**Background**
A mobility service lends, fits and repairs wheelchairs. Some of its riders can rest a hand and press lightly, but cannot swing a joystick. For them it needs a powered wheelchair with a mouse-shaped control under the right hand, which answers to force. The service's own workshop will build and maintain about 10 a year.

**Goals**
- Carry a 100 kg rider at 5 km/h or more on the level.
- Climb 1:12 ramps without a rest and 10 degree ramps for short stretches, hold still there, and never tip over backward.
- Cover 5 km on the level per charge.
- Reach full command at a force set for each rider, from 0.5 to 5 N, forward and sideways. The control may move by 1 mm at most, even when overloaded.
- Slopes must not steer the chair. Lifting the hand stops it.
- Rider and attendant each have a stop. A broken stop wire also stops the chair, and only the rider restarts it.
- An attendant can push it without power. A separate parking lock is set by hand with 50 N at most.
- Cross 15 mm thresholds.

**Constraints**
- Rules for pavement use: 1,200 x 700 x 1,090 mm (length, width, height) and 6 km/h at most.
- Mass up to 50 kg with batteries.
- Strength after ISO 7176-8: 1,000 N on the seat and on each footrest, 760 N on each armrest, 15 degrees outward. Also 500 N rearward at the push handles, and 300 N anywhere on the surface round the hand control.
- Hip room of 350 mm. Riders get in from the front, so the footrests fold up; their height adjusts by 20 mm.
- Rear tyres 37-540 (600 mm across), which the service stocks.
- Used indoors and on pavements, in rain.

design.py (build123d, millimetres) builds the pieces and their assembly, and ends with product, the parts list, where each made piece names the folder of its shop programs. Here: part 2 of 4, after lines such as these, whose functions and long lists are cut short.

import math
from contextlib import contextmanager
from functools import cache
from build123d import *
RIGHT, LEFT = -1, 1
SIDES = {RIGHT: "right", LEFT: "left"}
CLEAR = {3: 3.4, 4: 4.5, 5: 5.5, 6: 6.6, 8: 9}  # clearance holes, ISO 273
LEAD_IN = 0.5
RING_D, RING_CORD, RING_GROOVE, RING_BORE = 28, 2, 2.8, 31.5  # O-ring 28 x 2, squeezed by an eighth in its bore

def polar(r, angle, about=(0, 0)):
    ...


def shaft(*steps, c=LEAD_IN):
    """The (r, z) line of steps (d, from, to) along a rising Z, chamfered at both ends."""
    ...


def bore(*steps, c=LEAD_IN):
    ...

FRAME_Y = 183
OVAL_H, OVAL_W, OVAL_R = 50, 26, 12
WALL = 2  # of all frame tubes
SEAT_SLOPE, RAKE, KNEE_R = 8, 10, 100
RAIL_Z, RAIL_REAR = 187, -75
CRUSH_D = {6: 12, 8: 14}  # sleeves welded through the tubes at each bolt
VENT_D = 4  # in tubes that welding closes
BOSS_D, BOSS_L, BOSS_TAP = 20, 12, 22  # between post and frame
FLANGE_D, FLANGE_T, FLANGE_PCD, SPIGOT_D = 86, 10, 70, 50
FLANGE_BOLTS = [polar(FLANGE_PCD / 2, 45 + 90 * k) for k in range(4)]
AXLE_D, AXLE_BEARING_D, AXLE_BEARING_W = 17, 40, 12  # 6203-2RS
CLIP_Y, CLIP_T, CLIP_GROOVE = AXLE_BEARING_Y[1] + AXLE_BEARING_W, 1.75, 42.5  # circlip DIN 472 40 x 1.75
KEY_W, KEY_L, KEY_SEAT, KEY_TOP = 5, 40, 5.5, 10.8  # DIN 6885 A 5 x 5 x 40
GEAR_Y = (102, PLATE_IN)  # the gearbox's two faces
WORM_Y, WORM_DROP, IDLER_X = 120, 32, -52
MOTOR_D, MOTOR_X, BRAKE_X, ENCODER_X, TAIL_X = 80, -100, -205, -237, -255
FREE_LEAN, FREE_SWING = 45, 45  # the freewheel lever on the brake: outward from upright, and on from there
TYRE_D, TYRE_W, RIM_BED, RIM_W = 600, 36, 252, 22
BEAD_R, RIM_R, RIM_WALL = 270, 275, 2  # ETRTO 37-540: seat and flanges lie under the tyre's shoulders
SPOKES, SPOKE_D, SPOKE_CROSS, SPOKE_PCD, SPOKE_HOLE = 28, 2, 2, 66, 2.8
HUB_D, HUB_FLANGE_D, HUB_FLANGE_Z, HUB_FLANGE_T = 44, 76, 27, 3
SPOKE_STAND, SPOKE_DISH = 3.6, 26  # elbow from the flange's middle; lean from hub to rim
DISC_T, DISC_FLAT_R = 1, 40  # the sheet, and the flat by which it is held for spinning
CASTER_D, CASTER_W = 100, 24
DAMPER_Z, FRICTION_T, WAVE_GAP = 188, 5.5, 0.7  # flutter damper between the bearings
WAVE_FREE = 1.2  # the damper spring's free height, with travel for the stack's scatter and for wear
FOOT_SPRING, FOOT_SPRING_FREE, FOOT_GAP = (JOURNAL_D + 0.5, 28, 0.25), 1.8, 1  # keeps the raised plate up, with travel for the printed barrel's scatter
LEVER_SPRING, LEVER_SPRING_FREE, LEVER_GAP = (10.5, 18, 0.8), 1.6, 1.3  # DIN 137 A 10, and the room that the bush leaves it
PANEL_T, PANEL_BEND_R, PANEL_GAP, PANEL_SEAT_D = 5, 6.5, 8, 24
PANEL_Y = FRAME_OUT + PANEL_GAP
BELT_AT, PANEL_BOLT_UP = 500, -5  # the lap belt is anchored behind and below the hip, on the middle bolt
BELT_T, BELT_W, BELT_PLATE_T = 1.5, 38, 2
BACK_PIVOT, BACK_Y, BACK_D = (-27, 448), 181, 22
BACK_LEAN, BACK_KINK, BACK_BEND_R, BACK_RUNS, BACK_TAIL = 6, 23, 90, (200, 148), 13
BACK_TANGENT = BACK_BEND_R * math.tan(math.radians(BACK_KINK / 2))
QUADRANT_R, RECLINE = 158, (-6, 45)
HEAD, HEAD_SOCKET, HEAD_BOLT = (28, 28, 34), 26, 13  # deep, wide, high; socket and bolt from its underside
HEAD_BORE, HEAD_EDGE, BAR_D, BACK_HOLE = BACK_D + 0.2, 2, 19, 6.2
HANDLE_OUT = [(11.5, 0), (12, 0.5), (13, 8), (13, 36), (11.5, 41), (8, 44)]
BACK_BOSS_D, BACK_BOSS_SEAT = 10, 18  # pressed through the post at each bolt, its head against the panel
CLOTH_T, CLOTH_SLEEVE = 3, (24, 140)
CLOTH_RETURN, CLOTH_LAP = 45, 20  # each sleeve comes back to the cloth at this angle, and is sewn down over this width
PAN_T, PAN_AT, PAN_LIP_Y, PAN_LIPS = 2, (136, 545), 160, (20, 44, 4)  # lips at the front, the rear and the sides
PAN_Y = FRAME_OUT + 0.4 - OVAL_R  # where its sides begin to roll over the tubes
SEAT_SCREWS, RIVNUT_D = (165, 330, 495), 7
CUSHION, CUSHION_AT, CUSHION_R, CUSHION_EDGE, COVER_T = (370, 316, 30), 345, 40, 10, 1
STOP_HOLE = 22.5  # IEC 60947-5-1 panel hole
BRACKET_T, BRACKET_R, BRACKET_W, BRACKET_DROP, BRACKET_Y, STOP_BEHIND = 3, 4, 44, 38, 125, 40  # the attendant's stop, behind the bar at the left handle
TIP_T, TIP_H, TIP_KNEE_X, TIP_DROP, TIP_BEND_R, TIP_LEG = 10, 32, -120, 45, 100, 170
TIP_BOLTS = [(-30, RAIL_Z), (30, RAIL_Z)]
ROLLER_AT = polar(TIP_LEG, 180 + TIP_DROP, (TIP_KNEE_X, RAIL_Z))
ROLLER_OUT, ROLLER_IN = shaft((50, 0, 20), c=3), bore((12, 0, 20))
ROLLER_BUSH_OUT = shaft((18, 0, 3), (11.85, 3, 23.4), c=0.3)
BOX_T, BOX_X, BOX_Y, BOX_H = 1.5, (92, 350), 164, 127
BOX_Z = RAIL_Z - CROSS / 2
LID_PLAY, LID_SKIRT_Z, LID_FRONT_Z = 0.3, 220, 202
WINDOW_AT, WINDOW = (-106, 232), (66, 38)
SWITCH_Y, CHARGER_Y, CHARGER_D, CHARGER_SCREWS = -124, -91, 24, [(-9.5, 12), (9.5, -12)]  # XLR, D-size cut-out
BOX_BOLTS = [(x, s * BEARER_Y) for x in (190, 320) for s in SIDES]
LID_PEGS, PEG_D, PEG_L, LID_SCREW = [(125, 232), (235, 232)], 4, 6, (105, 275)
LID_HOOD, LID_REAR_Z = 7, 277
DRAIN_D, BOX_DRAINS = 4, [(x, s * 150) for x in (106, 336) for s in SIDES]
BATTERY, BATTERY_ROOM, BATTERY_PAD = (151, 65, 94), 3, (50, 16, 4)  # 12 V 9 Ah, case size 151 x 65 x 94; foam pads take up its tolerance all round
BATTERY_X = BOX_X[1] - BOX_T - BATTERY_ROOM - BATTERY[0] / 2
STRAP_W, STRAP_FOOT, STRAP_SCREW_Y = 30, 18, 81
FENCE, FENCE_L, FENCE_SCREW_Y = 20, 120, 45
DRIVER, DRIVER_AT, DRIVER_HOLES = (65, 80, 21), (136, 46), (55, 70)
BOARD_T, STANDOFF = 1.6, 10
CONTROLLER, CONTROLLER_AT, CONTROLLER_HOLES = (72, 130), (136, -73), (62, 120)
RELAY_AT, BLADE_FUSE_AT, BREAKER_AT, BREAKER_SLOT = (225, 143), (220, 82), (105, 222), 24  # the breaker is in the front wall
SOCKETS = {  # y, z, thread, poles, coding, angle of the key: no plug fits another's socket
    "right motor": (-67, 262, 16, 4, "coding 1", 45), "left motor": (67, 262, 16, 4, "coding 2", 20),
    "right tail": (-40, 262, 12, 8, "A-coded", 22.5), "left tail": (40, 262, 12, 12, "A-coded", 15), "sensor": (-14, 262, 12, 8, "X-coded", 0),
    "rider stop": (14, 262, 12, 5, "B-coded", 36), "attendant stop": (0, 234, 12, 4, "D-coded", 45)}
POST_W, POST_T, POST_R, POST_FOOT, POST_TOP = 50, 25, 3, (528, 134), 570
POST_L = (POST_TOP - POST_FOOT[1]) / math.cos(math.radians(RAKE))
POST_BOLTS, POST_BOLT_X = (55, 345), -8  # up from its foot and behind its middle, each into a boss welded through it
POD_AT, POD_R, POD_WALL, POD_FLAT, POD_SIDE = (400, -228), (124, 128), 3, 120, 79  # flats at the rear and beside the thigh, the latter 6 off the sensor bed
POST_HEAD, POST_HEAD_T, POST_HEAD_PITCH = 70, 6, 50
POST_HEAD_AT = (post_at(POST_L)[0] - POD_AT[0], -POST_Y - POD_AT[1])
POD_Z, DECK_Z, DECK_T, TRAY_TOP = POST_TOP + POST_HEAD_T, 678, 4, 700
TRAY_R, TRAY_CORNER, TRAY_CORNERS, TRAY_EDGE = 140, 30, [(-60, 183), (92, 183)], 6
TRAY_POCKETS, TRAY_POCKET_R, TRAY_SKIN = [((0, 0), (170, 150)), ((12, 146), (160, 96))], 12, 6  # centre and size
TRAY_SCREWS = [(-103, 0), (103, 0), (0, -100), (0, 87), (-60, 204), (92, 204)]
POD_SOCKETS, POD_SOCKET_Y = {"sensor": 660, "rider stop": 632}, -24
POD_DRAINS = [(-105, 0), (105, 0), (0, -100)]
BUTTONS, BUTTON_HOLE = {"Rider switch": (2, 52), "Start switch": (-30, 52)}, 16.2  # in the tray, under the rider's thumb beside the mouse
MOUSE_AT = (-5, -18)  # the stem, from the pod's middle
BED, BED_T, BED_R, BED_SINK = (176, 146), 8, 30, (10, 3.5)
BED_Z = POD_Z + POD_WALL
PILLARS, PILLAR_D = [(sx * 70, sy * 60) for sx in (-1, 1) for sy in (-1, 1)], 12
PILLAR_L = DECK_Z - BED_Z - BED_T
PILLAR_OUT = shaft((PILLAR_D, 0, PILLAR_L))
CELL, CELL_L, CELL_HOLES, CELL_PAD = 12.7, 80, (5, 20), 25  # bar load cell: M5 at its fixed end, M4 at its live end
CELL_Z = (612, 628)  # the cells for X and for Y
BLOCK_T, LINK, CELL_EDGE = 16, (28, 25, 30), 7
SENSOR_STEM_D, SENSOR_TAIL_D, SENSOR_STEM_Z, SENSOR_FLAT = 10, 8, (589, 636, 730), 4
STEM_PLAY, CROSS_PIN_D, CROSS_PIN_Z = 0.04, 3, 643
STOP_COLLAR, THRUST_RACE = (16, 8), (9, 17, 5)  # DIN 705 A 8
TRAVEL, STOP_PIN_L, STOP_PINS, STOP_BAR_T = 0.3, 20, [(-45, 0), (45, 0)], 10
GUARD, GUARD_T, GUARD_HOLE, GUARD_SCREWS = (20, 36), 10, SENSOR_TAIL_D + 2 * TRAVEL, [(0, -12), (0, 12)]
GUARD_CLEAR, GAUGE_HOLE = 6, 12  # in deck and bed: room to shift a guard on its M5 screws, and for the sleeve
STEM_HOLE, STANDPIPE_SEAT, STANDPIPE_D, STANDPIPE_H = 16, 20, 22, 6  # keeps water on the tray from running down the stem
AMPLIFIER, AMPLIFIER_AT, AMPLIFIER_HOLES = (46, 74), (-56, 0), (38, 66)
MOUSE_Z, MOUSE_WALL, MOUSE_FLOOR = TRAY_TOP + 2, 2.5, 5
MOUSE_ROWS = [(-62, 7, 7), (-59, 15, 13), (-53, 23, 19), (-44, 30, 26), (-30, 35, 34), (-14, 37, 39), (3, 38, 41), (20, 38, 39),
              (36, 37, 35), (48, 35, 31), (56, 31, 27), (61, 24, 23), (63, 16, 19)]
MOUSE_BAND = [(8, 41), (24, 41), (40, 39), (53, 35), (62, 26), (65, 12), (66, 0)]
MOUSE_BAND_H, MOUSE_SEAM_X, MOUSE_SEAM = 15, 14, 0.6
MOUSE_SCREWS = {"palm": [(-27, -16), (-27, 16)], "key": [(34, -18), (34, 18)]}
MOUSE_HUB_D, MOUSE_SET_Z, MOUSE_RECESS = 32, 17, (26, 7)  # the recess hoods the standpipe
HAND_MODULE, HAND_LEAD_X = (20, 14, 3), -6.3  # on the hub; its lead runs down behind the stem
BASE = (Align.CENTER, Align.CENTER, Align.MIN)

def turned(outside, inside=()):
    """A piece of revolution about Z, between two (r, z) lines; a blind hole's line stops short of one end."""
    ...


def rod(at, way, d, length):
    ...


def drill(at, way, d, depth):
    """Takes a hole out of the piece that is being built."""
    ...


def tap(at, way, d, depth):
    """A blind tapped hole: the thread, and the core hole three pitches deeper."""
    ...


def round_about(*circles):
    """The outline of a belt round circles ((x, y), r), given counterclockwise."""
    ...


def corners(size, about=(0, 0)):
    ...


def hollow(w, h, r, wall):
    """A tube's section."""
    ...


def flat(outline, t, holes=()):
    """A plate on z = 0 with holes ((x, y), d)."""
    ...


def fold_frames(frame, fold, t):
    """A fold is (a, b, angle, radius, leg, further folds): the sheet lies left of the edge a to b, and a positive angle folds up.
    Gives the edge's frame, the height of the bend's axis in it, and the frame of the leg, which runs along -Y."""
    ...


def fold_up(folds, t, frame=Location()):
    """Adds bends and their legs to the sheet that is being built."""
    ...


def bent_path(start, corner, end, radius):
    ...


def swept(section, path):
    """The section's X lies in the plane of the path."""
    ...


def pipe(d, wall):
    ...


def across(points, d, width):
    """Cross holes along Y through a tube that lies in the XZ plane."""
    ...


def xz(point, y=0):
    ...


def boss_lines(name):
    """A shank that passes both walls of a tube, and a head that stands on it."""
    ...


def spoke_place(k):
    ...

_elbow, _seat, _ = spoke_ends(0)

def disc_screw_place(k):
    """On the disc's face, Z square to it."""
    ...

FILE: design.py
def make_belt_spacer():
    return turned(*boss_lines("Belt spacer"))


# ======== Back: the origin is its pivot, Z runs up the posts' lower part ========

def back_at(up):
    """(x, z) on the posts' upper part, so far above the kink."""
    return polar(up, 90 + BACK_KINK, (0, BACK_RUNS[0]))


HEAD_FOOT = BACK_RUNS[1] - HEAD_SOCKET


def make_back_post():
    with BuildPart() as part:
        add(swept(pipe(BACK_D, WALL), bent_path((0, -BACK_TAIL), back_at(0), back_at(BACK_RUNS[1]), BACK_BEND_R)))
        across([(0, 0), (0, QUADRANT_R)], BACK_BOSS_D, BACK_D)
        drill(xz(polar(BACK_D / 2, BACK_KINK, back_at(HEAD_FOOT + HEAD_BOLT))), xz(polar(-1, BACK_KINK)), BACK_HOLE, BACK_D)
    return part.part


def make_back_boss():
    return turned(*boss_lines("Back boss"))


def head_outline():
    with BuildSketch() as outline:
        RectangleRounded(*HEAD[:2], 4)
    return outline.sketch


def make_post_head():
    with BuildPart() as part:
        extrude(head_outline(), HEAD[2])
        chamfer(part.faces().sort_by(Axis.Z)[-1].edges(), HEAD_EDGE)
        add(turned([(HEAD_BORE / 2 + LEAD_IN, 0), (HEAD_BORE / 2, LEAD_IN), (HEAD_BORE / 2, HEAD_SOCKET)]), mode=Mode.SUBTRACT)
        drill((-HEAD[0] / 2, 0, HEAD_BOLT), (1, 0, 0), CLEAR[6], HEAD[0])
    return part.part


BAR_HALF = BACK_Y - HEAD[1] / 2


def make_back_bar():
    with BuildPart() as part:
        extrude(pipe(BAR_D, WALL), BAR_HALF, both=True)
        drill((-BAR_D / 2, 0, 0), (1, 0, 0), VENT_D, 2 * WALL)
    return part.part


HANDLE_TAP = 19


def make_push_handle():
    with BuildPart() as part:
        add(turned(HANDLE_OUT))
        tap((0, 0, 0), (0, 0, 1), 6, HANDLE_TAP)
    return part.part


BRACKET_FLAT = (-STOP_BEHIND - BRACKET_W / 2, -BAR_D / 2 - BRACKET_T - BRACKET_R)
BRACKET_FOLDS = [((BRACKET_FLAT[1], -BRACKET_W / 2), (BRACKET_FLAT[1], BRACKET_W / 2), 90, BRACKET_R, BRACKET_DROP - BRACKET_R, [])]


def make_stop_bracket():
    """The origin lies under the bar's axis; the leg is welded to the bar's rear side."""
    with BuildPart() as part:
        with BuildSketch() as outline:
            with Locations((sum(BRACKET_FLAT) / 2, 0)):
                Rectangle(BRACKET_FLAT[1] - BRACKET_FLAT[0], BRACKET_W)
            fillet(outline.vertices().group_by(Axis.X)[0], 15)
            with Locations((-STOP_BEHIND, 0)):
                Circle(STOP_HOLE / 2, mode=Mode.SUBTRACT)
        extrude(amount=BRACKET_T)
        fold_up(BRACKET_FOLDS, BRACKET_T)
    return part.part


CLOTH_R = BACK_D / 2
CLOTH_UPPER = HEAD_FOOT - BACK_TANGENT - 1


def sleeve(a, b):
    """Round the post, back to the cloth, and flat along it for the seam."""
    width, (cos, sin) = math.dist(a, b), polar(1, CLOTH_RETURN)
    back = (CLOTH_R * (1 + cos) - 2 * CLOTH_T * (1 - cos)) / sin
    return a, b, -180 - CLOTH_RETURN, CLOTH_R, back, [((0, -back), (width, -back), CLOTH_RETURN, CLOTH_T, CLOTH_LAP, [])]


CLOTH_FOLDS = [
    sleeve((BACK_Y, CLOTH_SLEEVE[0]), (BACK_Y, CLOTH_SLEEVE[1])),
    sleeve((-BACK_Y, CLOTH_SLEEVE[1]), (-BACK_Y, CLOTH_SLEEVE[0])),
    ((BACK_Y, BACK_RUNS[0] - BACK_TANGENT), (-BACK_Y, BACK_RUNS[0] - BACK_TANGENT), -BACK_KINK, BACK_BEND_R + CLOTH_R, CLOTH_UPPER, [
        sleeve((0, -4), (0, -CLOTH_UPPER)),
        sleeve((2 * BACK_Y, -CLOTH_UPPER), (2 * BACK_Y, -4))])]


def make_back_cloth():
    """Quilted nylon with two sewn sleeves for each post; X runs across it, Y up, Z forward."""
    with BuildPart() as part:
        with Locations((0, CLOTH_SLEEVE[0])):
            Box(2 * BACK_Y, BACK_RUNS[0] - BACK_TANGENT - CLOTH_SLEEVE[0], CLOTH_T, align=(Align.CENTER, Align.MIN, Align.MIN))
        fold_up(CLOTH_FOLDS, CLOTH_T)
    return part.part


# ======== Seat: the origin is over the knee, on the crowns of the seat runs ========

PAN_FOLDS = [((-PAN_AT[0] - 2 * PAN_T, -PAN_LIP_Y), (-PAN_AT[0] - 2 * PAN_T, PAN_LIP_Y), -90, PAN_T, PAN_LIPS[0], []),
             ((-PAN_AT[1] + 2 * PAN_T, PAN_LIP_Y), (-PAN_AT[1] + 2 * PAN_T, -PAN_LIP_Y), -90, PAN_T, PAN_LIPS[1], []),
             ((-PAN_AT[0] - 2 * PAN_T, PAN_Y), (-PAN_AT[1] + 2 * PAN_T, PAN_Y), -90, OVAL_R, PAN_LIPS[2], []),
             ((-PAN_AT[1] + 2 * PAN_T, -PAN_Y), (-PAN_AT[0] - 2 * PAN_T, -PAN_Y), -90, OVAL_R, PAN_LIPS[2], [])]


def make_seat_pan():
    with BuildPart() as part:
        with BuildSketch():
            with Locations((-sum(PAN_AT) / 2, 0)):
                Rectangle(PAN_AT[1] - PAN_AT[0] - 4 * PAN_T, 2 * PAN_Y)
        extrude(amount=PAN_T)
        fold_up(PAN_FOLDS, PAN_T)
        for back in SEAT_SCREWS:
            for s in SIDES:
                drill((-back, s * FRAME_Y, -1), (0, 0, 1), CLEAR[5], PAN_T + 1)
    return part.part


def pad(grow):
    with BuildPart() as part:
        with BuildSketch():
            RectangleRounded(CUSHION[0] + 2 * grow, CUSHION[1] + 2 * grow, CUSHION_R + grow)
        extrude(amount=CUSHION[2] + grow)
        fillet(part.faces().sort_by(Axis.Z)[-1].edges(), CUSHION_EDGE + grow)
    return part.part


def make_cushion():
    return pad(0)


def make_cushion_cover():
    with BuildPart() as part:
        add(pad(COVER_T))
        add(pad(0), mode=Mode.SUBTRACT)
    return part.part


# ======== Anti-tip arms ========

def make_anti_tip_arm():
    with BuildSketch() as outline:
        with BuildLine():
            FilletPolyline(TIP_BOLTS[1], (TIP_KNEE_X, RAIL_Z), ROLLER_AT, radius=TIP_BEND_R)
            offset(amount=TIP_H / 2)
        make_face()
    return flat(outline.sketch, TIP_T, [(p, CLEAR[8]) for p in (*TIP_BOLTS, ROLLER_AT)])


def make_anti_tip_roller():
    return turned(ROLLER_OUT, ROLLER_IN)


ROLLER_BUSH_IN = bore((8.2, 0, ROLLER_BUSH_OUT[-1][1]), c=0)


def make_roller_bush():
    return turned(ROLLER_BUSH_OUT, ROLLER_BUSH_IN)


# ======== Equipment box: X and Y as in the chair ========

CLINCH_HOLE = {3: 4.2, 4: 5.4, 6: 8.75}  # for self-clinching nuts and standoffs
BOX_BEND = 2 * BOX_T  # outside radius


def wall_folds(x0, x1, y, legs, angle, gap=1):
    """Folds on the front, left, rear and right edge of a floor; a leg of 0 leaves that edge plain."""
    edges = [((x1, gap - y), (x1, y - gap)), ((x1 - gap, y), (x0 + gap, y)), ((x0, y - gap), (x0, gap - y)), ((x0 + gap, -y), (x1 - gap, -y))]
    return [(a, b, angle, BOX_T, leg, []) for (a, b), leg in zip(edges, legs) if leg]


BOX_FLAT = (BOX_X[0] + BOX_BEND, BOX_X[1] - BOX_BEND, BOX_Y - BOX_BEND)
BOX_FOLDS = wall_folds(*BOX_FLAT, [BOX_H - BOX_BEND - 2] * 4, 90)
LID_Z = BOX_Z + BOX_H
LID_FLAT = (BOX_X[0] - LID_HOOD + BOX_T, BOX_X[1] - BOX_T, BOX_Y + LID_PLAY - BOX_T)
LID_FOLDS = wall_folds(*LID_FLAT, [LID_Z - BOX_T - z for z in (LID_FRONT_Z, LID_SKIRT_Z, LID_REAR_Z, LID_SKIRT_Z)], -90)
CONTROLLER_POSTS, AMPLIFIER_POSTS = corners(CONTROLLER_HOLES) + [(s * CONTROLLER_HOLES[0] / 2, 0) for s in SIDES], corners(AMPLIFIER_HOLES)
STANDOFFS = [(CONTROLLER_AT[0] + x, CONTROLLER_AT[1] + y) for x, y in CONTROLLER_POSTS]
FENCE_X = BATTERY_X - BATTERY[0] / 2 - BATTERY_ROOM
STRAP_SCREWS = [(BATTERY_X, s * STRAP_SCREW_Y) for s in SIDES]
FLOOR_SCREWS = {"fence": [(FENCE_X - 11, s * FENCE_SCREW_Y) for s in SIDES], "driver": corners(DRIVER_HOLES, DRIVER_AT), "relay": [(RELAY_AT[0] - 22, RELAY_AT[1])],
                "blade fuse": [(BLADE_FUSE_AT[0] + dx, BLADE_FUSE_AT[1]) for dx in (-22, 22)]}
FLOOR_NUTS = sum(FLOOR_SCREWS.values(), [])


def floor_sheet(x0, x1, y):
    with Locations(((x0 + x1) / 2, 0)):
        Box(x1 - x0, 2 * y, BOX_T, align=BASE)


def make_box_base():
    """Its four corners are closed with a bead of sealant."""
    with BuildPart() as part:
        floor_sheet(*BOX_FLAT)
        fold_up(BOX_FOLDS, BOX_T)
        for points, d in ((BOX_BOLTS, CLINCH_HOLE[6]), (STANDOFFS, CLINCH_HOLE[3]), (FLOOR_NUTS, CLINCH_HOLE[4]), (STRAP_SCREWS, CLEAR[4]), (BOX_DRAINS, DRAIN_D)):
            for x, y in points:
                drill((x, y, 0), (0, 0, 1), d, BOX_T)
        for y, z, thread, *_ in SOCKETS.values():
            drill((BOX_X[0], y, z - BOX_Z), (1, 0, 0), thread + 0.2, BOX_T)
        for (y, z), d in ((LID_SCREW, CLINCH_HOLE[4]), (BREAKER_AT, 12.2)):
            drill((BOX_X[1], y, z - BOX_Z), (-1, 0, 0), d, BOX_T)
        across([(x, z - BOX_Z) for x, z in LID_PEGS], PEG_D, 2 * BOX_Y)
        with BuildSketch(Plane.YZ.offset(BOX_X[1]).shift_origin((BOX_X[1], 0, WINDOW_AT[1] - BOX_Z))):
            with Locations((SWITCH_Y, 0)):
                Rectangle(12.9, 19.2)
            with Locations((CHARGER_Y, 0)):
                Circle(CHARGER_D / 2, mode=Mode.ADD)
                with Locations(*CHARGER_SCREWS):
                    Circle(CLEAR[3] / 2)
        extrude(amount=-BOX_T, mode=Mode.SUBTRACT)
    return part.part


def make_box_lid():
    slot = PEG_D + 0.6
    with BuildPart() as part:
        floor_sheet(*LID_FLAT)
        fold_up(LID_FOLDS, BOX_T)
        with BuildSketch(Plane.XZ):  # the pegs' slots
            for x, z in LID_PEGS:
                with Locations((x - LID_HOOD / 2, z - LID_Z)):
                    SlotCenterToCenter(LID_HOOD, slot)
                with Locations((x - LID_HOOD + 0.7, z - LID_Z)):
                    Rectangle(slot + 1.4, z - LID_SKIRT_Z, align=(Align.CENTER, Align.MAX))
        extrude(amount=BOX_Y + 2 * BOX_T, both=True, mode=Mode.SUBTRACT)
        with BuildSketch(Plane.YZ.offset(BOX_X[1])):
            with Locations((WINDOW_AT[0], WINDOW_AT[1] - LID_Z)):
                RectangleRounded(*WINDOW, 1.5)
            with Locations((BREAKER_AT[0], LID_FRONT_Z - LID_Z)):
                SlotCenterToCenter(2 * (BREAKER_AT[1] - LID_FRONT_Z), BREAKER_SLOT, rotation=90)
            with Locations((LID_SCREW[0], LID_SCREW[1] - LID_Z)):
                Circle(CLEAR[4] / 2)
        extrude(amount=BOX_T, mode=Mode.SUBTRACT)
    return part.part


STRAP_HALF, STRAP_H = BATTERY[1] + BATTERY_ROOM - BOX_T, BATTERY[2] + BATTERY_ROOM
_foot = [((0, -(STRAP_H - 3 * BOX_T)), (STRAP_W, -(STRAP_H - 3 * BOX_T)), 90, BOX_T, STRAP_FOOT, [])]
STRAP_FOLDS = [((s * STRAP_W / 2, s * STRAP_HALF), (-s * STRAP_W / 2, s * STRAP_HALF), -90, BOX_T, STRAP_H - 3 * BOX_T, _foot) for s in SIDES]


def make_battery_strap():
    with BuildPart() as part:
        Box(STRAP_W, 2 * STRAP_HALF, BOX_T, align=BASE)
        fold_up(STRAP_FOLDS, BOX_T)
        for s in SIDES:
            drill((0, s * STRAP_SCREW_Y, -STRAP_H), (0, 0, 1), CLINCH_HOLE[4], BOX_T)
    return part.part


def make_battery_pad():
    with BuildPart() as part:
        Box(*BATTERY_PAD, align=BASE)
    return part.part


def make_battery_fence():
    with BuildPart() as part:
        with BuildSketch():
            Rectangle(FENCE, FENCE, align=Align.MIN)
            with Locations((WALL, WALL)):
                Rectangle(FENCE, FENCE, align=Align.MIN, mode=Mode.SUBTRACT)
        extrude(amount=FENCE_L / 2, both=True)
        for x, y in FLOOR_SCREWS["fence"]:
            drill((FENCE_X - x, 0, y), (0, 1, 0), CLEAR[4], WALL)
    return part.part


def board(size, holes):
    with BuildSketch() as outline:
        Rectangle(*size)
    return flat(outline.sketch, BOARD_T, [(p, 3.2) for p in holes])


def make_controller_board():
    return board(CONTROLLER, CONTROLLER_POSTS)


def make_amplifier_board():
    return board(AMPLIFIER, AMPLIFIER_POSTS)


# ======== Post, pod and tray ========

def make_post():
    with BuildPart() as part:
        extrude(hollow(POST_W, POST_T, POST_R, WALL), POST_L + POST_W)
        split(bisect_by=Plane((0, 0, POST_L), z_dir=xz(polar(1, 90 - RAKE))), keep=Keep.BOTTOM)
        across([(POST_BOLT_X, up) for up in POST_BOLTS], CRUSH_D[8], POST_T)
    return part.part


def make_post_boss():
    with BuildPart() as part:
        add(turned(*boss_lines("Post boss")))
        tap((0, 0, POST_T + BOSS_L), (0, 0, -1), 8, BOSS_TAP)
    return part.part


HEAD_SCREWS = corners((POST_HEAD_PITCH, POST_HEAD_PITCH), POST_HEAD_AT)


def make_post_plate():
    with BuildSketch() as outline:
        with Locations(POST_HEAD_AT):
            RectangleRounded(POST_HEAD, POST_HEAD, 8)
    return flat(outline.sketch, POST_HEAD_T, [(p, CLEAR[5]) for p in HEAD_SCREWS])


def pod_body(inset):
    """A drum that narrows downward, with a flat at the rear for the sockets and one on the inner side for the rider's thigh."""
    height = DECK_Z - POD_Z
    with BuildPart() as part:
        with Locations((0, 0, inset)):
            Cone(POD_R[0] - inset, POD_R[1] - inset, height - inset, align=BASE)
        split(bisect_by=Plane.YZ.offset(inset - POD_FLAT), keep=Keep.TOP)
        fillet(part.faces().sort_by(Axis.Z)[0].edges(), 6 - inset)
        split(bisect_by=Plane.XZ.offset(inset - POD_SIDE), keep=Keep.TOP)
        split(bisect_by=Plane((0, POD_SIDE - 4, 0), z_dir=(0, -1, 1)).offset(inset), keep=Keep.TOP)  # a bevel under the thigh's flat, clear of the sensor bed
    return part.part


def make_pod():
    with BuildPart() as part:
        add(pod_body(0))
        add(pod_body(POD_WALL), mode=Mode.SUBTRACT)
        for x, y in HEAD_SCREWS:
            drill((x, y, 0), (0, 0, 1), CLEAR[5], POD_WALL)
        for z in POD_SOCKETS.values():
            drill((-POD_FLAT, POD_SOCKET_Y, z - POD_Z), (1, 0, 0), 12.4, POD_WALL + 2)
        for x, y in POD_DRAINS:
            drill((x, y, 0), (0, 0, 1), DRAIN_D, POD_WALL)
    return part.part


def tray_outline():
    return round_about(((0, 0), TRAY_R), *[(p, TRAY_CORNER) for p in TRAY_CORNERS[::-1]])


def on_stem(x, y):
    """From the stem to the pod's middle."""
    return MOUSE_AT[0] + x, MOUSE_AT[1] + y


def guard_screws(*guards):
    return [on_stem(x + dx, y + dy) for x, y in guards for dx, dy in GUARD_SCREWS]


def make_deck():
    holes = [(p, CLEAR[5]) for p in PILLARS] + [(p, CLEAR[4]) for p in TRAY_SCREWS] + [(p, GUARD_CLEAR) for p in guard_screws(*STOP_PINS)]
    holes += [(on_stem(*p), GAUGE_HOLE) for p in STOP_PINS] + [(p, STEM_HOLE) for p in (MOUSE_AT, *BUTTONS.values())]
    return flat(tray_outline(), DECK_T, holes)


TRAY_T, TRAY_TAP = TRAY_TOP - DECK_Z - DECK_T, 11


def tray_pockets():
    with BuildSketch() as pockets:
        for at, size in TRAY_POCKETS:
            with Locations(at):
                RectangleRounded(*size, TRAY_POCKET_R)
    return pockets.sketch


def make_tray():
    with BuildPart() as part:
        extrude(tray_outline(), TRAY_T)
        fillet(part.faces().sort_by(Axis.Z)[-1].edges(), TRAY_EDGE)
        extrude(tray_pockets(), TRAY_T - TRAY_SKIN, mode=Mode.SUBTRACT)
        drill((*MOUSE_AT, 0), (0, 0, 1), STANDPIPE_SEAT, TRAY_T)
        for x, y in BUTTONS.values():
            drill((x, y, 0), (0, 0, 1), BUTTON_HOLE, TRAY_T)
        for x, y in TRAY_SCREWS:
            drill((x, y, 0), (0, 0, 1), 5, TRAY_TAP)
    return part.part


STANDPIPE_LINES = shaft((STANDPIPE_SEAT - 0.1, -TRAY_SKIN, 0), (STANDPIPE_D, 0, STANDPIPE_H), c=0.3), bore((STEM_HOLE, -TRAY_SKIN, STANDPIPE_H), c=0.3)


def make_standpipe():
    return turned(*STANDPIPE_LINES)


# ======== Force sensor: X and Y from the stem ========

CELL_Y_AT = (-CELL_PAD / 2, BLOCK_T / 2 + CELL / 2)  # the live end of the cell that feels sideways force
LINK_AT = (CELL_Y_AT[0] + CELL_L - CELL_PAD, CELL_Y_AT[1] + CELL / 2)  # the link's corner
CELL_X_AT = (LINK_AT[0] + LINK[0] + CELL / 2, LINK_AT[1] + LINK[1])  # the live end of the cell that feels forward force
FOOT_AT = (CELL_X_AT[0] - CELL / 2 - BLOCK_T / 2, CELL_X_AT[1] - CELL_L + CELL_PAD / 2)
CELL_PITCH = CELL_HOLES[1] - CELL_HOLES[0]
FOOT_H, STEM_BLOCK_Z = CELL_Z[0] + CELL_EDGE - BED_Z - BED_T, (CELL_Z[1] - CELL_EDGE, 650)
FOOT_SCREWS = [on_stem(FOOT_AT[0], FOOT_AT[1] + s * CELL_PITCH / 2) for s in SIDES]
GUARD_HOLES = guard_screws((0, 0))


def make_sensor_bed():
    with BuildSketch() as outline:
        RectangleRounded(*BED, BED_R)
    holes = [(p, CLEAR[5]) for p in PILLARS + FOOT_SCREWS] + [(p, GUARD_CLEAR) for p in GUARD_HOLES] + [(MOUSE_AT, GAUGE_HOLE)]
    holes += [(p, 5) for p in HEAD_SCREWS] + [(p, 3) for p in corners(AMPLIFIER_HOLES, AMPLIFIER_AT)]
    with BuildPart() as part:
        add(flat(outline.sketch, BED_T, holes))
        for x, y in PILLARS + FOOT_SCREWS + GUARD_HOLES:
            drill((x, y, 0), (0, 0, 1), *BED_SINK)
    return part.part


PILLAR_TAP = 13


def make_pillar():
    with BuildPart() as part:
        add(turned(PILLAR_OUT))
        tap((0, 0, 0), (0, 0, 1), 5, PILLAR_TAP)
        tap((0, 0, PILLAR_L), (0, 0, -1), 5, PILLAR_TAP)
    return part.part


def make_sensor_foot():
    with BuildPart() as part:
        Box(BLOCK_T, CELL_PAD, FOOT_H, align=BASE)
        for s in SIDES:
            tap((0, s * CELL_PITCH / 2, 0), (0, 0, 1), 5, PILLAR_TAP)
            drill((-BLOCK_T / 2, s * CELL_PITCH / 2, FOOT_H - CELL_EDGE), (1, 0, 0), CLEAR[5], BLOCK_T)
    return part.part


def make_sensor_link():
    with BuildPart() as part:
        Box(*LINK, align=Align.MIN)
        for hole in CELL_HOLES:
            drill((0, hole, CELL_EDGE), (1, 0, 0), CLEAR[4], LINK[0])
            drill((hole, 0, CELL_EDGE + CELL_Z[1] - CELL_Z[0]), (0, 1, 0), CLEAR[5], LINK[1])
    return part.part


STEM_BLOCK_H, STEM_SOCKET = STEM_BLOCK_Z[1] - STEM_BLOCK_Z[0], STEM_BLOCK_Z[1] - SENSOR_STEM_Z[1]
CROSS_PIN_HOLE = CROSS_PIN_D - 0.03


def make_stem_block():
    with BuildPart() as part:
        Box(CELL_PAD, BLOCK_T, STEM_BLOCK_H, align=BASE)
        across([(s * CELL_PITCH / 2, CELL_EDGE) for s in SIDES], CLEAR[4], BLOCK_T)
        drill((0, 0, STEM_BLOCK_H), (0, 0, -1), SENSOR_STEM_D, STEM_SOCKET)
        drill((0, 0, 0), (0, 0, 1), SENSOR_TAIL_D, STEM_BLOCK_H)
        drill((-CELL_PAD / 2, 0, CROSS_PIN_Z - STEM_BLOCK_Z[0]), (1, 0, 0), CROSS_PIN_HOLE, CELL_PAD)
    return part.part


SENSOR_STEM_OUT = shaft((SENSOR_TAIL_D - STEM_PLAY, *SENSOR_STEM_Z[:2]), (SENSOR_STEM_D - STEM_PLAY, *SENSOR_STEM_Z[1:]))
STOP_BAR_Z = DECK_Z - GUARD_T - TRAVEL - STOP_BAR_T
STEM_FLAT_Z = STEM_BLOCK_Z[1] + 4


def make_sensor_stem():
    with BuildPart() as part:
        add(turned(SENSOR_STEM_OUT))
        drill((-SENSOR_STEM_D / 2, 0, CROSS_PIN_Z), (1, 0, 0), CROSS_PIN_D, SENSOR_STEM_D)
        with Locations((0, SENSOR_FLAT, STEM_FLAT_Z)):  # the flat that clocks stop bar and mouse
            Box(SENSOR_STEM_D, SENSOR_STEM_D, SENSOR_STEM_Z[2] - STEM_FLAT_Z, align=(Align.CENTER, Align.MIN, Align.MIN), mode=Mode.SUBTRACT)
    return part.part


STOP_BAR_R, STOP_PIN_HOLE = 12, SENSOR_TAIL_D - 0.03

def make_stop_bar():
    outline = round_about((STOP_PINS[0], 8), ((0, -2), STOP_BAR_R - 2), (STOP_PINS[1], 8), ((0, 2), STOP_BAR_R - 2))
    with BuildPart() as part:
        add(flat(outline, STOP_BAR_T, [((0, 0), SENSOR_STEM_D)] + [(p, STOP_PIN_HOLE) for p in STOP_PINS]))
        drill((0, 0, STOP_BAR_T / 2), (0, 1, 0), 5, STOP_BAR_R)
    return part.part


def make_overload_guard():
    with BuildSketch() as outline:
        Rectangle(*GUARD)
    return flat(outline.sketch, GUARD_T, [((0, 0), GUARD_HOLE)] + [(p, 5) for p in GUARD_SCREWS])


# ======== Mouse: the origin is on the stem, at its underside ========

@cache
def mouse_body(wall=0):
    """The outer body, or with a wall the room inside, which is open below."""
    rows = MOUSE_ROWS[1:-1] if wall else MOUSE_ROWS
    with BuildPart() as part:
        for x, half, high in rows:
            slim = wall * (2.4 if abs(x) > 50 else 1.2)
            with BuildSketch(Plane.YZ.offset(x - math.copysign(wall / 4, x))):
                with BuildLine():
                    arch = [polar(1, a) for a in range(0, 181, 15)]
                    points = [((half - slim) * math.copysign(abs(c) ** 0.7, c), (high - slim + 2) * abs(s) ** 0.7 - 2) for c, s in arch]
                    Spline(*points, tangents=((0, 1), (0, -1)))
                    Line(points[-1], points[0])
                make_face()
        loft()
    return part.part


def mouse_band(grow=0):
    with BuildSketch() as outline:
        with BuildLine():
            edge = MOUSE_BAND[:-1]
            Spline(*[(x, -y) for x, y in edge], MOUSE_BAND[-1], *edge[::-1])
            Line(edge[0], (edge[0][0], -edge[0][1]))
        make_face()
        if grow:
            offset(amount=grow)
    return outline.sketch


def mouse_shell(which):
    with BuildPart() as part:
        add(mouse_body())
        add(mouse_body(MOUSE_WALL), mode=Mode.SUBTRACT)
        if which == "palm":
            split(bisect_by=Plane.XY, keep=Keep.TOP)
            split(bisect_by=Plane.YZ.offset(MOUSE_SEAM_X), keep=Keep.BOTTOM)
            with Locations((MOUSE_BAND[0][0] - 0.3, 0, 0)):
                Box(100, 100, MOUSE_BAND_H + 0.3, align=(Align.MIN, Align.CENTER, Align.MIN), mode=Mode.SUBTRACT)
            drill((0, MOUSE_HUB_D / 2, MOUSE_SET_Z), (0, 1, 0), 5, 40)  # for the set screw's key
        else:
            split(bisect_by=Plane.XY.offset(MOUSE_BAND_H + MOUSE_SEAM), keep=Keep.TOP)
            split(bisect_by=Plane.YZ.offset(MOUSE_SEAM_X + MOUSE_SEAM), keep=Keep.TOP)
        for x, y in MOUSE_SCREWS[which]:
            add(rod((x, y, MOUSE_FLOOR), (0, 0, 1), 7, 40) & mouse_body(MOUSE_WALL / 2))
            drill((x, y, MOUSE_FLOOR), (0, 0, 1), 2.3, 10)
    return part.part


def make_mouse_palm():
    return mouse_shell("palm")


def make_mouse_key():
    return mouse_shell("key")


MOUSE_SOCKET = SENSOR_STEM_Z[2] - MOUSE_Z
MOUSE_HUB_H = MOUSE_SOCKET + 3


def make_mouse_base():
    with BuildPart() as part:
        extrude(mouse_band(), MOUSE_BAND_H)
        fillet(part.faces().sort_by(Axis.Z)[-1].edges().filter_by(GeomType.BSPLINE), 2)
        with BuildSketch(Plane.XY.offset(MOUSE_FLOOR)):
            with Locations((24, 0)):
                RectangleRounded(60, 58, 14)
        extrude(amount=MOUSE_BAND_H, mode=Mode.SUBTRACT)
        with BuildSketch():
            add(round_about(((-31, 0), 23), ((0, 0), 31)))
        extrude(amount=MOUSE_FLOOR)
        Cylinder(MOUSE_HUB_D / 2, MOUSE_HUB_H, align=BASE)
        drill((0, 0, 0), (0, 0, 1), *MOUSE_RECESS)
        drill((0, 0, 0), (0, 0, 1), SENSOR_STEM_D, MOUSE_SOCKET)
        drill((HAND_LEAD_X, 0, 0), (0, 0, 1), 3.4, MOUSE_HUB_H)
        drill((0, 0, MOUSE_SET_Z), (0, 1, 0), 5, MOUSE_HUB_D / 2)
        for x, y in sum(MOUSE_SCREWS.values(), []):
            drill((x, y, 0), (0, 0, 1), 3.3, MOUSE_FLOOR)
            drill((x, y, 0), (0, 0, 1), 6.2, 2.8)
    return part.part


# ======== Bought parts, to their catalogue sizes ========

NUTS = {6: (10, 7), 8: (13, 9.2), 10: (16, 11.4), 12: (18, 14.4)}  # across flats, height
THIN_NUTS = {12: (18, 6), 16: (24, 8)}
WASHERS = {5: (5.3, 10, 1), 6: (6.4, 12, 1.6), 8: (8.4, 16, 1.6), 12: (13, 24, 2.5)}
WIDE_WASHER = (6.4, 18, 1.6)
BEARINGS = {6203: (17, 40, 12), 6202: (15, 35, 11), 608: (8, 22, 7)}
CLINCH_NUTS = {4: (7.9, 2), 6: (11, 4)}


def make_screw(kind, d, length):
    across_head, high = {"Cap": (1.5 * d + 1, d), "Button": (1.75 * d, 0.55 * d), "Tapping": (1.9 * d, 0.83 * d), "Set": (d, 0)}[kind]
    r = across_head / 2
    head = {"Cap": [(r, 0), (r, 0.9 * high), (0.9 * r, high)], "Set": [(r, 0)]}.get(kind, [(r, 0), (r, 0.15 * high), (0.8 * r, 0.65 * high), (0.45 * r, high)])
    with BuildPart() as part:
        add(turned([(0.4 * d, -length), (d / 2, 0.1 * d - length), *([(d / 2, 0)] if high else []), *head]))
        with BuildSketch(Plane.XY.offset(high)):
            RegularPolygon(0.25 * d if kind != "Cap" else 0.4 * d, 6, major_radius=False)
        extrude(amount=-0.35 * d, mode=Mode.SUBTRACT)
    return part.part


def make_nut(d, flats, high, locking=False):
    with BuildPart() as part:
        with BuildSketch():
            RegularPolygon(flats / 2, 6, major_radius=False)
        extrude(amount=0.75 * high if locking else high)
        Cylinder(0.46 * flats, high, align=BASE)
        drill((0, 0, 0), (0, 0, 1), d, high)
    return part.part


def make_ring(inner, outer, high, z=0):
    return turned(shaft((outer, z, z + high), c=0), bore((inner, z, z + high), c=0))


def make_bearing_ring(size, which):
    d, outer, width = BEARINGS[size]
    race = d + 0.32 * (outer - d)
    return make_ring(d, race, width) if which == "inner" else make_ring(race + 0.4, outer, width)


def make_dowel(d, length):
    return turned(shaft((d, 0, length), c=d / 10))


def make_o_ring():
    with BuildPart() as part:
        Torus((RING_D + RING_CORD) / 2, RING_CORD / 2)
    return part.part


def make_stop_collar():
    outer, high = STOP_COLLAR
    with BuildPart() as part:
        add(make_ring(SENSOR_TAIL_D, outer, high))
        drill((0, 0, high / 2), (1, 0, 0), 4, outer)
    return part.part


def make_clinch_nut(d):
    return turned(shaft((CLINCH_HOLE[d], -0.9, 0), (CLINCH_NUTS[d][0], 0, CLINCH_NUTS[d][1]), c=0), bore((d, -0.9, CLINCH_NUTS[d][1]), c=0))


def make_lid_peg():
    return turned([(PEG_D / 2 + 0.6, -0.4), (PEG_D / 2 + 0.6, 0), (PEG_D / 2, 0), (PEG_D / 2, PEG_L - 1.5), (PEG_D / 2 - 0.6, PEG_L)])


def make_key():
    with BuildPart() as part:
        with BuildSketch(Plane.YZ):
            SlotOverall(KEY_L, KEY_W, rotation=90)
        extrude(amount=KEY_W)
    return part.part


def make_circlip():
    with BuildPart() as part:
        add(make_ring(36, CLIP_GROOVE, CLIP_T))
        Box(CLIP_GROOVE, 8, 3 * CLIP_T, align=(Align.MIN, Align.CENTER, Align.CENTER), mode=Mode.SUBTRACT)
    return part.part


def tube_plug(w, h, r):
    with BuildPart() as part:
        with BuildSketch():
            RectangleRounded(w, h, r)
        extrude(amount=2)
        with BuildSketch():  # over its ribs, as squeezed
            RectangleRounded(w - 2 * WALL + 0.08, h - 2 * WALL + 0.08, r - WALL + 0.04)
            RectangleRounded(w - 4 * WALL, h - 4 * WALL, max(1, r - 2 * WALL), mode=Mode.SUBTRACT)
        extrude(amount=-10)
    return part.part


def make_oval_plug():
    return tube_plug(OVAL_H, OVAL_W, OVAL_R)


def make_post_plug():
    return tube_plug(POST_W, POST_T, POST_R)


def spring_washer(inner, outer, t, free, gap):
    low, high = (gap - free) / 2, (gap + free) / 2
    with BuildPart() as part:
        with BuildSketch(Plane.XZ):
            Polygon((outer / 2, low), (outer / 2, low + t), (inner / 2, high), (inner / 2, high - t), align=None)
        revolve(axis=Axis.Z)
    return part.part


def make_wave_spring(inner, outer):
    return spring_washer(inner, outer, 0.3, WAVE_FREE, WAVE_GAP)


def make_foot_spring():
    return spring_washer(*FOOT_SPRING, FOOT_SPRING_FREE, FOOT_GAP)


def make_lever_spring():
    return spring_washer(*LEVER_SPRING, LEVER_SPRING_FREE, LEVER_GAP)


CORD_D, CORD_LIFT = 5.2, 5


def make_cord_grip():
    """The cable runs along X."""
    with BuildPart() as part:
        Box(19, 19, 1, align=BASE)
        Box(10, CORD_D + 3, CORD_LIFT + 2, align=BASE)
        drill((-5, 0, CORD_LIFT), (1, 0, 0), CORD_D, 10)
    return part.part


CLIP_EYE = BACK_D / 2 + 6.5


def make_cable_clip():
    """It snaps on a post that stands on the origin; the cable runs along Z through the eye."""
    with BuildPart() as part:
        with BuildSketch():
            Circle(BACK_D / 2 + 1.5)
            with Locations((-CLIP_EYE, 0)):
                Circle(CORD_D / 2 + 3)
                Circle(CORD_D / 2, mode=Mode.SUBTRACT)
            Circle(BACK_D / 2, mode=Mode.SUBTRACT)
            with Locations((4, 0)):
                Rectangle(BACK_D, 2 * BACK_D, align=(Align.MIN, Align.CENTER), mode=Mode.SUBTRACT)
        extrude(amount=3, both=True)
    return part.part


def rim_section():
    half = RIM_W / 2
    wall = [(RIM_BED, half - 3), (RIM_BED + 3, half), (RIM_R, half), (RIM_R, half - RIM_WALL), (BEAD_R, half - RIM_WALL)]
    with BuildSketch() as section:
        Polygon(*wall, *[(r, -z) for r, z in wall[::-1]], align=None)
    return section.sketch


def make_rim():
    with BuildPart() as part:
        with BuildSketch(Plane.XZ):
            add(rim_section())
            with Locations((BEAD_R - RIM_WALL, 0)):
                Rectangle(10, RIM_W - 2 * RIM_WALL, align=(Align.MAX, Align.CENTER), mode=Mode.SUBTRACT)
        revolve(axis=Axis.Z)
        nipple = rod((SPOKE_L - 8, 0, 0), (1, 0, 0), 4.3, 8) + rod((SPOKE_L, 0, 0), (1, 0, 0), 6.4, BEAD_R - RIM_BED + 2)
        add([spoke_place(k) * nipple for k in range(SPOKES)], mode=Mode.SUBTRACT)
    return part.part


def make_tyre():
    middle = (TYRE_D / 2 - TYRE_W / 2, 0)
    with BuildPart() as part:
        with BuildSketch(Plane.XZ):
            with Locations(middle):
                Circle(TYRE_W / 2)
            add(rim_section(), mode=Mode.SUBTRACT)
            with Locations(middle):
                with Locations(*[polar(TYRE_W / 2, a) for a in (-48, -30, -10, 10, 30, 48)]):  # ribbed tread
                    Circle(0.8, mode=Mode.SUBTRACT)
        revolve(axis=Axis.Z)
    return part.part


SPOKE_L = (_seat - _elbow).length


def make_spoke():
    hook = SPOKE_STAND + HUB_FLANGE_T / 2 + 0.25
    with BuildPart() as part:
        with BuildSketch(mode=Mode.PRIVATE) as wire:
            Circle(SPOKE_D / 2)
        add(swept(wire.sketch, bent_path((0, hook), (0, 0), (SPOKE_L, 0), 1.5)))
        add(rod((0, 0, hook), (0, 0, 1), 4, 1))
        add(rod((SPOKE_L - 12, 0, 0), (1, 0, 0), 4, 12))
        add(rod((SPOKE_L, 0, 0), (1, 0, 0), 6, 2))
    return part.part


def make_disc_clip():
    spoke = disc_screw_place(0).inverse() * spoke_place(0)
    with BuildPart() as part:
        add(rod((0, 0, -DISC_T), (0, 0, -1), 17, 9))
        drill((0, 0, 0), (0, 0, -1), 2.6, 12)
        add(spoke * rod((0, 0, 0), (1, 0, 0), SPOKE_D, SPOKE_L), mode=Mode.SUBTRACT)
        add(spoke * Solid.make_box(SPOKE_L, 8, SPOKE_D, Plane((0, 0, -SPOKE_D / 2))), mode=Mode.SUBTRACT)
    return part.part


CORE_D = 58


def make_caster_core():
    half, seat, width = CASTER_W / 2, BEARINGS[608][1] - 0.06, BEARINGS[608][2]
    with BuildPart() as part:
        add(turned(shaft((CORE_D, -half, half), c=0), bore((seat, -half, width - half), (18, width - half, half - width), (seat, half - width, half))))
        for z in (-half, half - 6):
            add(make_ring(30, CORE_D - 6, 6, z), mode=Mode.SUBTRACT)
        for k in range(6):
            drill((*polar(20.5, 60 * k), -half), (0, 0, 1), 8, CASTER_W)
    return part.part


def make_caster_tyre():
    half = CASTER_W / 2
    with BuildPart() as part:
        with BuildSketch(Plane.XZ):
            with Locations((CASTER_D / 2 - 16, 0)):
                Ellipse(16, half)
                Rectangle(CASTER_D / 2 - 16 - CORE_D / 2, CASTER_W, align=(Align.MAX, Align.CENTER))
            Rectangle(CORE_D, 2 * CASTER_W, mode=Mode.SUBTRACT)
        revolve(axis=Axis.Z)
    return part.part


# ---- Gearmotor: worm stage, spur stage, spring brake and encoder
SPUR_Y, WORM_R, WORM_WHEEL_R, PINION_R, ROTOR_SHAFT = (135, 149), 7.5, 24, 12.8, 10
OUTPUT_D, IDLER_D, GEAR_WALL = 28, 12, 5
FREE_ARM, FREE_T, FREE_PIN_R, FREE_PIN_D, ENCODER_D = 70, 3, 28, 4, 44
CASE_TAP = 11


def gearbox_case(s):
    """X and Y as in the chair, Z from the axle."""
    inner, outer = GEAR_Y
    with BuildPart() as part:
        extrude(Plane.XZ.offset(-s * inner) * round_about(((0, 0), 46), ((IDLER_X, 0), 32)), outer - inner, dir=(0, s, 0))
        add(rod((MOTOR_X, s * WORM_Y, -WORM_DROP), (1, 0, 0), 32, -MOTOR_X - 14))
        add(rod((MOTOR_X, s * WORM_Y, -WORM_DROP), (1, 0, 0), MOTOR_D, 8))
        room = round_about(((0, 0), 46 - GEAR_WALL), ((IDLER_X, 0), 32 - GEAR_WALL))
        extrude(Plane.XZ.offset(-s * (inner + GEAR_WALL)) * room, SPUR_Y[1] + 0.5 - inner - GEAR_WALL, dir=(0, s, 0), mode=Mode.SUBTRACT)
        drill((MOTOR_X + 12, s * WORM_Y, -WORM_DROP), (1, 0, 0), 20, -MOTOR_X - 12 - 30)
        drill((MOTOR_X, s * WORM_Y, -WORM_DROP), (1, 0, 0), ROTOR_SHAFT + 0.06, -MOTOR_X - 20)
        drill((0, s * (inner + 1.5), 0), (0, s, 0), OUTPUT_D + 0.06, outer)
        drill((0, s * outer, 0), (0, -s, 0), SPIGOT_D, 2.2)
        drill((IDLER_X, s * (inner + 1.5), 0), (0, s, 0), IDLER_D + 0.06, outer - inner - 5)
        for p in FLANGE_BOLTS:
            drill(xz(p, s * outer), (0, -s, 0), 6, CASE_TAP)
    return part.part


def make_right_gearbox():
    return gearbox_case(RIGHT)


def make_left_gearbox():
    return gearbox_case(LEFT)


def make_output_gear():
    ends = GEAR_Y[0] + 2, GEAR_Y[1] - 2.5
    with BuildPart() as part:
        add(turned(shaft((OUTPUT_D, ends[0], SPUR_Y[0]), (2 * (-IDLER_X - PINION_R - 0.4), *SPUR_Y), (OUTPUT_D, SPUR_Y[1], ends[1])), bore((AXLE_D, *ends))))
        Box(KEY_TOP, KEY_W, 2 * ends[1], align=(Align.MIN, Align.CENTER, Align.MIN), mode=Mode.SUBTRACT)
    return part.part


def make_worm_wheel():
    return turned(shaft((IDLER_D, GEAR_Y[0] + 2, WORM_Y - 7), (2 * WORM_WHEEL_R, WORM_Y - 7, WORM_Y + 7), (18, WORM_Y + 7, SPUR_Y[0]),
                        (2 * PINION_R, *SPUR_Y), (IDLER_D, SPUR_Y[1], GEAR_Y[1] - 4)))


def make_freewheel_lever():
    """A cam ring on the brake's rear face, with an arm along X and a slot for the stop pin."""
    with BuildPart() as part:
        with BuildSketch():
            Circle(FREE_PIN_R + 6)
            add(round_about(((FREE_PIN_R, 0), 6), ((FREE_ARM, 0), 9)))
            Circle(ENCODER_D / 2 + 0.05, mode=Mode.SUBTRACT)
            with BuildLine(mode=Mode.PRIVATE):
                travel = CenterArc((0, 0), FREE_PIN_R, 180 - FREE_LEAN, -FREE_SWING)
            SlotArc(travel, FREE_PIN_D + 0.1, mode=Mode.SUBTRACT)
        extrude(amount=FREE_T / 2, both=True)
    return part.part


# The motor's parts lie along Z, which is the chair's X; their X points up, where the leads leave.
MOTOR_LEAD, BRAKE_LEAD, ENCODER_LEAD = (MOTOR_D / 2 + 5, BRAKE_X + 14), (40, BRAKE_X - 20), (27, ENCODER_X - 9)


def housing(d, z0, z1, room, lead):
    with BuildPart() as part:
        add(turned(shaft((d, z0, z1), c=1), bore((ROTOR_SHAFT + 0.06, z0, room[0][1]), *room, (ROTOR_SHAFT + 0.06, room[-1][2], z1), c=0)))
        add(rod((d / 2 - 2, 0, lead[1]), (1, 0, 0), 11, lead[0] - d / 2 + 2))
    return part.part


def make_motor_stator():
    return housing(MOTOR_D, BRAKE_X, MOTOR_X, [(72, BRAKE_X + 6, BRAKE_X + 24), (53.5, BRAKE_X + 24, MOTOR_X - 18), (72, MOTOR_X - 18, MOTOR_X - 6)], MOTOR_LEAD)


def make_motor_rotor():
    d = ROTOR_SHAFT
    return turned(shaft((d, TAIL_X + 3, BRAKE_X + 8), (24, BRAKE_X + 8, BRAKE_X + 22), (52, BRAKE_X + 22, MOTOR_X - 16), (d, MOTOR_X - 16, IDLER_X - 16),
                        (2 * WORM_R, IDLER_X - 16, IDLER_X + 16), (d, IDLER_X + 16, -20.5)))


def make_brake():
    with BuildPart() as part:
        add(housing(70, ENCODER_X, BRAKE_X, [(58, BRAKE_X - 8.4, BRAKE_X - 3.6)], BRAKE_LEAD))
        add(rod((-FREE_PIN_R, 0, ENCODER_X), (0, 0, -1), FREE_PIN_D, FREE_T))
    return part.part


def make_encoder():
    return housing(ENCODER_D, TAIL_X, ENCODER_X, [(36, TAIL_X + 3, ENCODER_X - 3)], ENCODER_LEAD)


def make_brake_disc():
    return make_ring(ROTOR_SHAFT, 56, 4, BRAKE_X - 8)


def make_encoder_disc():
    return make_ring(ROTOR_SHAFT, 30, 1, ENCODER_X - 9)


# ---- Electric parts
BATTERY_TABS, TAB_H = [(-BATTERY[0] / 2 + 14, y) for y in (-20, 20)], 6  # minus, plus
RELAY, BREAKER, BLADE_HOLDER = (28, 28, 26), (30, 18, 40), (30, 14, 22)
SOCKET_BACK, PLUG_L, BUTTON_BACK, STOP_BACK, CHARGER_BACK = 17, 40, 26, 38, 26


def make_battery():
    with BuildPart() as part:
        Box(*BATTERY, align=BASE)
        chamfer(part.edges(), 2)
        with Locations(*[(x, y, BATTERY[2]) for x, y in BATTERY_TABS]):
            Box(6.3, 6.3, TAB_H, align=BASE)
    return part.part


def footed(size, foot, holes):
    """A case on a foot 3 thick."""
    with BuildPart() as part:
        add(flat(foot, 3, [(p, CLEAR[4]) for p in holes]))
        Box(*size, align=BASE)
    return part.part


def make_motor_driver():
    with BuildSketch() as foot:
        Rectangle(*DRIVER[:2])
    return footed((DRIVER[0], DRIVER_HOLES[1] - 14, DRIVER[2]), foot.sketch, corners(DRIVER_HOLES))


def make_relay():
    return footed(RELAY, round_about(((-22, 0), 6), ((0, 0), 6)), [(-22, 0)])


def make_breaker():
    """Its body lies behind the wall, which begins at z = 0."""
    with BuildPart() as part:
        Box(*BREAKER, align=(Align.CENTER, Align.CENTER, Align.MAX))
        add(turned([(6, 0), (6, 11), (4, 11), (4, 16), (5.5, 16), (5.5, 19), (4.5, 20)]))
    return part.part


def make_blade_fuse_holder():
    with BuildPart() as part:
        add(footed(BLADE_HOLDER, round_about(((-22, 0), 6), ((22, 0), 6)), [(-22, 0), (22, 0)]))
        Box(19, 5, BLADE_HOLDER[2] + 6, align=BASE)
    return part.part


def connector_key(name, width):
    d, *_, angle = SOCKETS[name][2:]
    return Rot(0, 0, angle) * Pos(d / 2 - 1.6, -width / 2, 5) * Solid.make_box(0.8 + width / 5, width, 5)


def make_socket(name):
    d, poles = SOCKETS[name][2:4]
    with BuildPart() as part:
        add(turned(shaft((d - 4, -SOCKET_BACK, -13), (d, -13, 0), (d + 4, 0, 2), (d, 2, 10), c=0.4)))
        add(connector_key(name, 2), mode=Mode.SUBTRACT)
        with Locations((0, 0, 10)), PolarLocations(d / 4, poles):
            Cylinder(d / 24 if poles > 4 else d / 12, 12, mode=Mode.SUBTRACT)
    return part.part


def make_plug(name):
    d = SOCKETS[name][2]
    with BuildPart() as part:
        add(turned([(d / 2 + 2, 3), (d / 2 + 2, 15), (d / 2 + 0.5, 16), (d / 2 + 0.5, PLUG_L - 10), (d / 2 - 2, PLUG_L)], bore((d, 3, 10), c=0)))
        add(connector_key(name, 1.6))
    return part.part


def make_push_button():
    """The button lies below a guard ring."""
    return turned(shaft((12, -BUTTON_BACK, -16), (16, -16, 0), (21, 0, 4)), [(7, 3), (7.5, 4)])


def make_stop_button():
    return turned([(10, -STOP_BACK), (10, -14), (11, -14), (11, 0), (14.5, 0), (14.5, 8), (10, 8), (10, 16), (20, 16), (20, 22), (15, 27), (6, 29)])


def make_main_switch():
    with BuildPart() as part:
        Box(21, 15, 2, align=BASE)
        with BuildSketch(Plane.XZ):
            Polygon((-8.3, 2), (8.3, 2), (8.3, 3.1), (-8.3, 5.1), align=None)
        extrude(amount=5, both=True)
        Box(19, 12.7, 11, align=(Align.CENTER, Align.CENTER, Align.MAX))
        with Locations((-3.5, 0), (3.5, 0)):
            Box(0.8, 4.8, 17.1, align=(Align.CENTER, Align.CENTER, Align.MAX))
    return part.part


def make_charger_socket():
    """Its flange lies behind the wall."""
    with BuildSketch() as flange:
        RectangleRounded(26, 31, 3)
    with BuildPart() as part:
        add(Pos(0, 0, -4) * flat(flange.sketch, 4, [(p, 3) for p in CHARGER_SCREWS]))
        add(rod((0, 0, 3), (0, 0, -1), CHARGER_D - 0.4, CHARGER_BACK + 3))
        add(make_ring(15.8, 19.5, 12, -9), mode=Mode.SUBTRACT)
        for k in range(3):
            drill((*polar(4, 90 * k - 180), 3), (0, 0, -1), 2.6, 10)
    return part.part


CELL_THREADS = {"live": [(4, x) for x in CELL_HOLES], "fixed": [(5, CELL_L - x) for x in CELL_HOLES]}
CELL_SPLIT = CELL_PAD + 0.5


def load_cell(end):
    """Along X from its live end, which gives along Y."""
    live = end == "live"
    with BuildPart() as part:
        with Locations((0 if live else CELL_SPLIT, 0)):
            Box(CELL_SPLIT if live else CELL_L - CELL_SPLIT, CELL, CELL, align=(Align.MIN, Align.CENTER, Align.CENTER))
        with BuildSketch(Plane.XZ):
            with Locations((CELL_SPLIT + 1, 0)):
                Rectangle(2, 5)
            with Locations((CELL_SPLIT + 3, 0)):
                Rectangle(2, 9)
        extrude(amount=3 if live else 3.1 + TRAVEL, both=True, mode=Mode.ADD if live else Mode.SUBTRACT)
        for d, x in CELL_THREADS[end]:
            across([(x, 0)], d, CELL)
        for x in (-4, 4):
            drill((CELL_L / 2 + x, 0, -CELL / 2), (0, 0, 1), 10.5, CELL)
    return part.part


def make_load_cell_live_end():
    return load_cell("live")


def make_load_cell_fixed_end():
    return load_cell("fixed")


BELT_PLATE_H, BELT_PLATE_LEG, BELT_BAR = 36, 18, 7
BELT_FOLD = ((BELT_W / 2 + 5, BELT_PLATE_H), (-BELT_W / 2 - 5, BELT_PLATE_H), 45, BELT_PLATE_T, BELT_PLATE_LEG, [])
BELT_EYE = fold_frames(Location(), BELT_FOLD, BELT_PLATE_T)[2] * Pos(BELT_W / 2 + 5, BELT_BAR / 2 - BELT_PLATE_LEG, BELT_PLATE_T / 2)  # the bar beyond the slot


def belt_plate_place(s):
    """From the middle of the seat pan's top; the plate lies against the panel."""
    return Plane((0, s * PANEL_Y, PANEL_BOLT_UP - OVAL_H / 2 - PAN_T), x_dir=(s, 0, 0), z_dir=(0, -s, 0)).location


def make_belt_end_plate():
    half, eye = BELT_FOLD[0][0], PANEL_SEAT_D / 2
    with BuildPart() as part:
        with BuildSketch():
            Circle(eye)
            Polygon((eye, 0), (half, BELT_PLATE_H - 8), (half, BELT_PLATE_H), (-half, BELT_PLATE_H), (-half, BELT_PLATE_H - 8), (-eye, 0), align=None)
            Circle(CLEAR[8] / 2, mode=Mode.SUBTRACT)
        extrude(amount=BELT_PLATE_T)
        fold_up([BELT_FOLD], BELT_PLATE_T)
        with Locations(BELT_EYE * Pos(0, BELT_BAR / 2 + 2)):
            Box(BELT_W + 2, 4, 2 * BELT_PLATE_T, mode=Mode.SUBTRACT)
    return part.part


def make_lap_belt():
    """It lies buckled on the cushion; each end is sewn round the bar of its plate."""
    edge, top = CUSHION[1] / 2 + COVER_T, CUSHION[2] + COVER_T
    _, y, z = (belt_plate_place(LEFT) * BELT_EYE).position
    with BuildPart() as part:
        with BuildSketch(Plane.YZ):
            under = [(y, z), (edge, top)]
            over = [(edge, top + BELT_T), (y, z + BELT_T)]
            Polygon(*under, *[(-y, z) for y, z in under[::-1]], *[(-y, z) for y, z in over[::-1]], *over, align=None)
        extrude(amount=BELT_W / 2, both=True)
        with Locations((0, 0, top)):
            Box(BELT_W + 8, 64, 12, align=BASE)
        with Locations(*[belt_plate_place(s) * BELT_EYE for s in SIDES]):
            Box(BELT_W, BELT_BAR + 2 * BELT_T, BELT_PLATE_T + 2 * BELT_T)
            Box(BELT_W, BELT_BAR, BELT_PLATE_T, mode=Mode.SUBTRACT)
    return part.part


# ======== Laying out: every copy's place, body and step of assembly ========
# Screws that end in a tapped hole are set with medium threadlocker; all others have a lock nut.

PLACES, STANDARD, BODIES, JOINS, STEPS = {}, {}, {"frame": []}, [], [[]]
JOINTS, STOPS, LOOPS, COUPLES, DRIVES, ROLLS = [], [], [], [], [], []
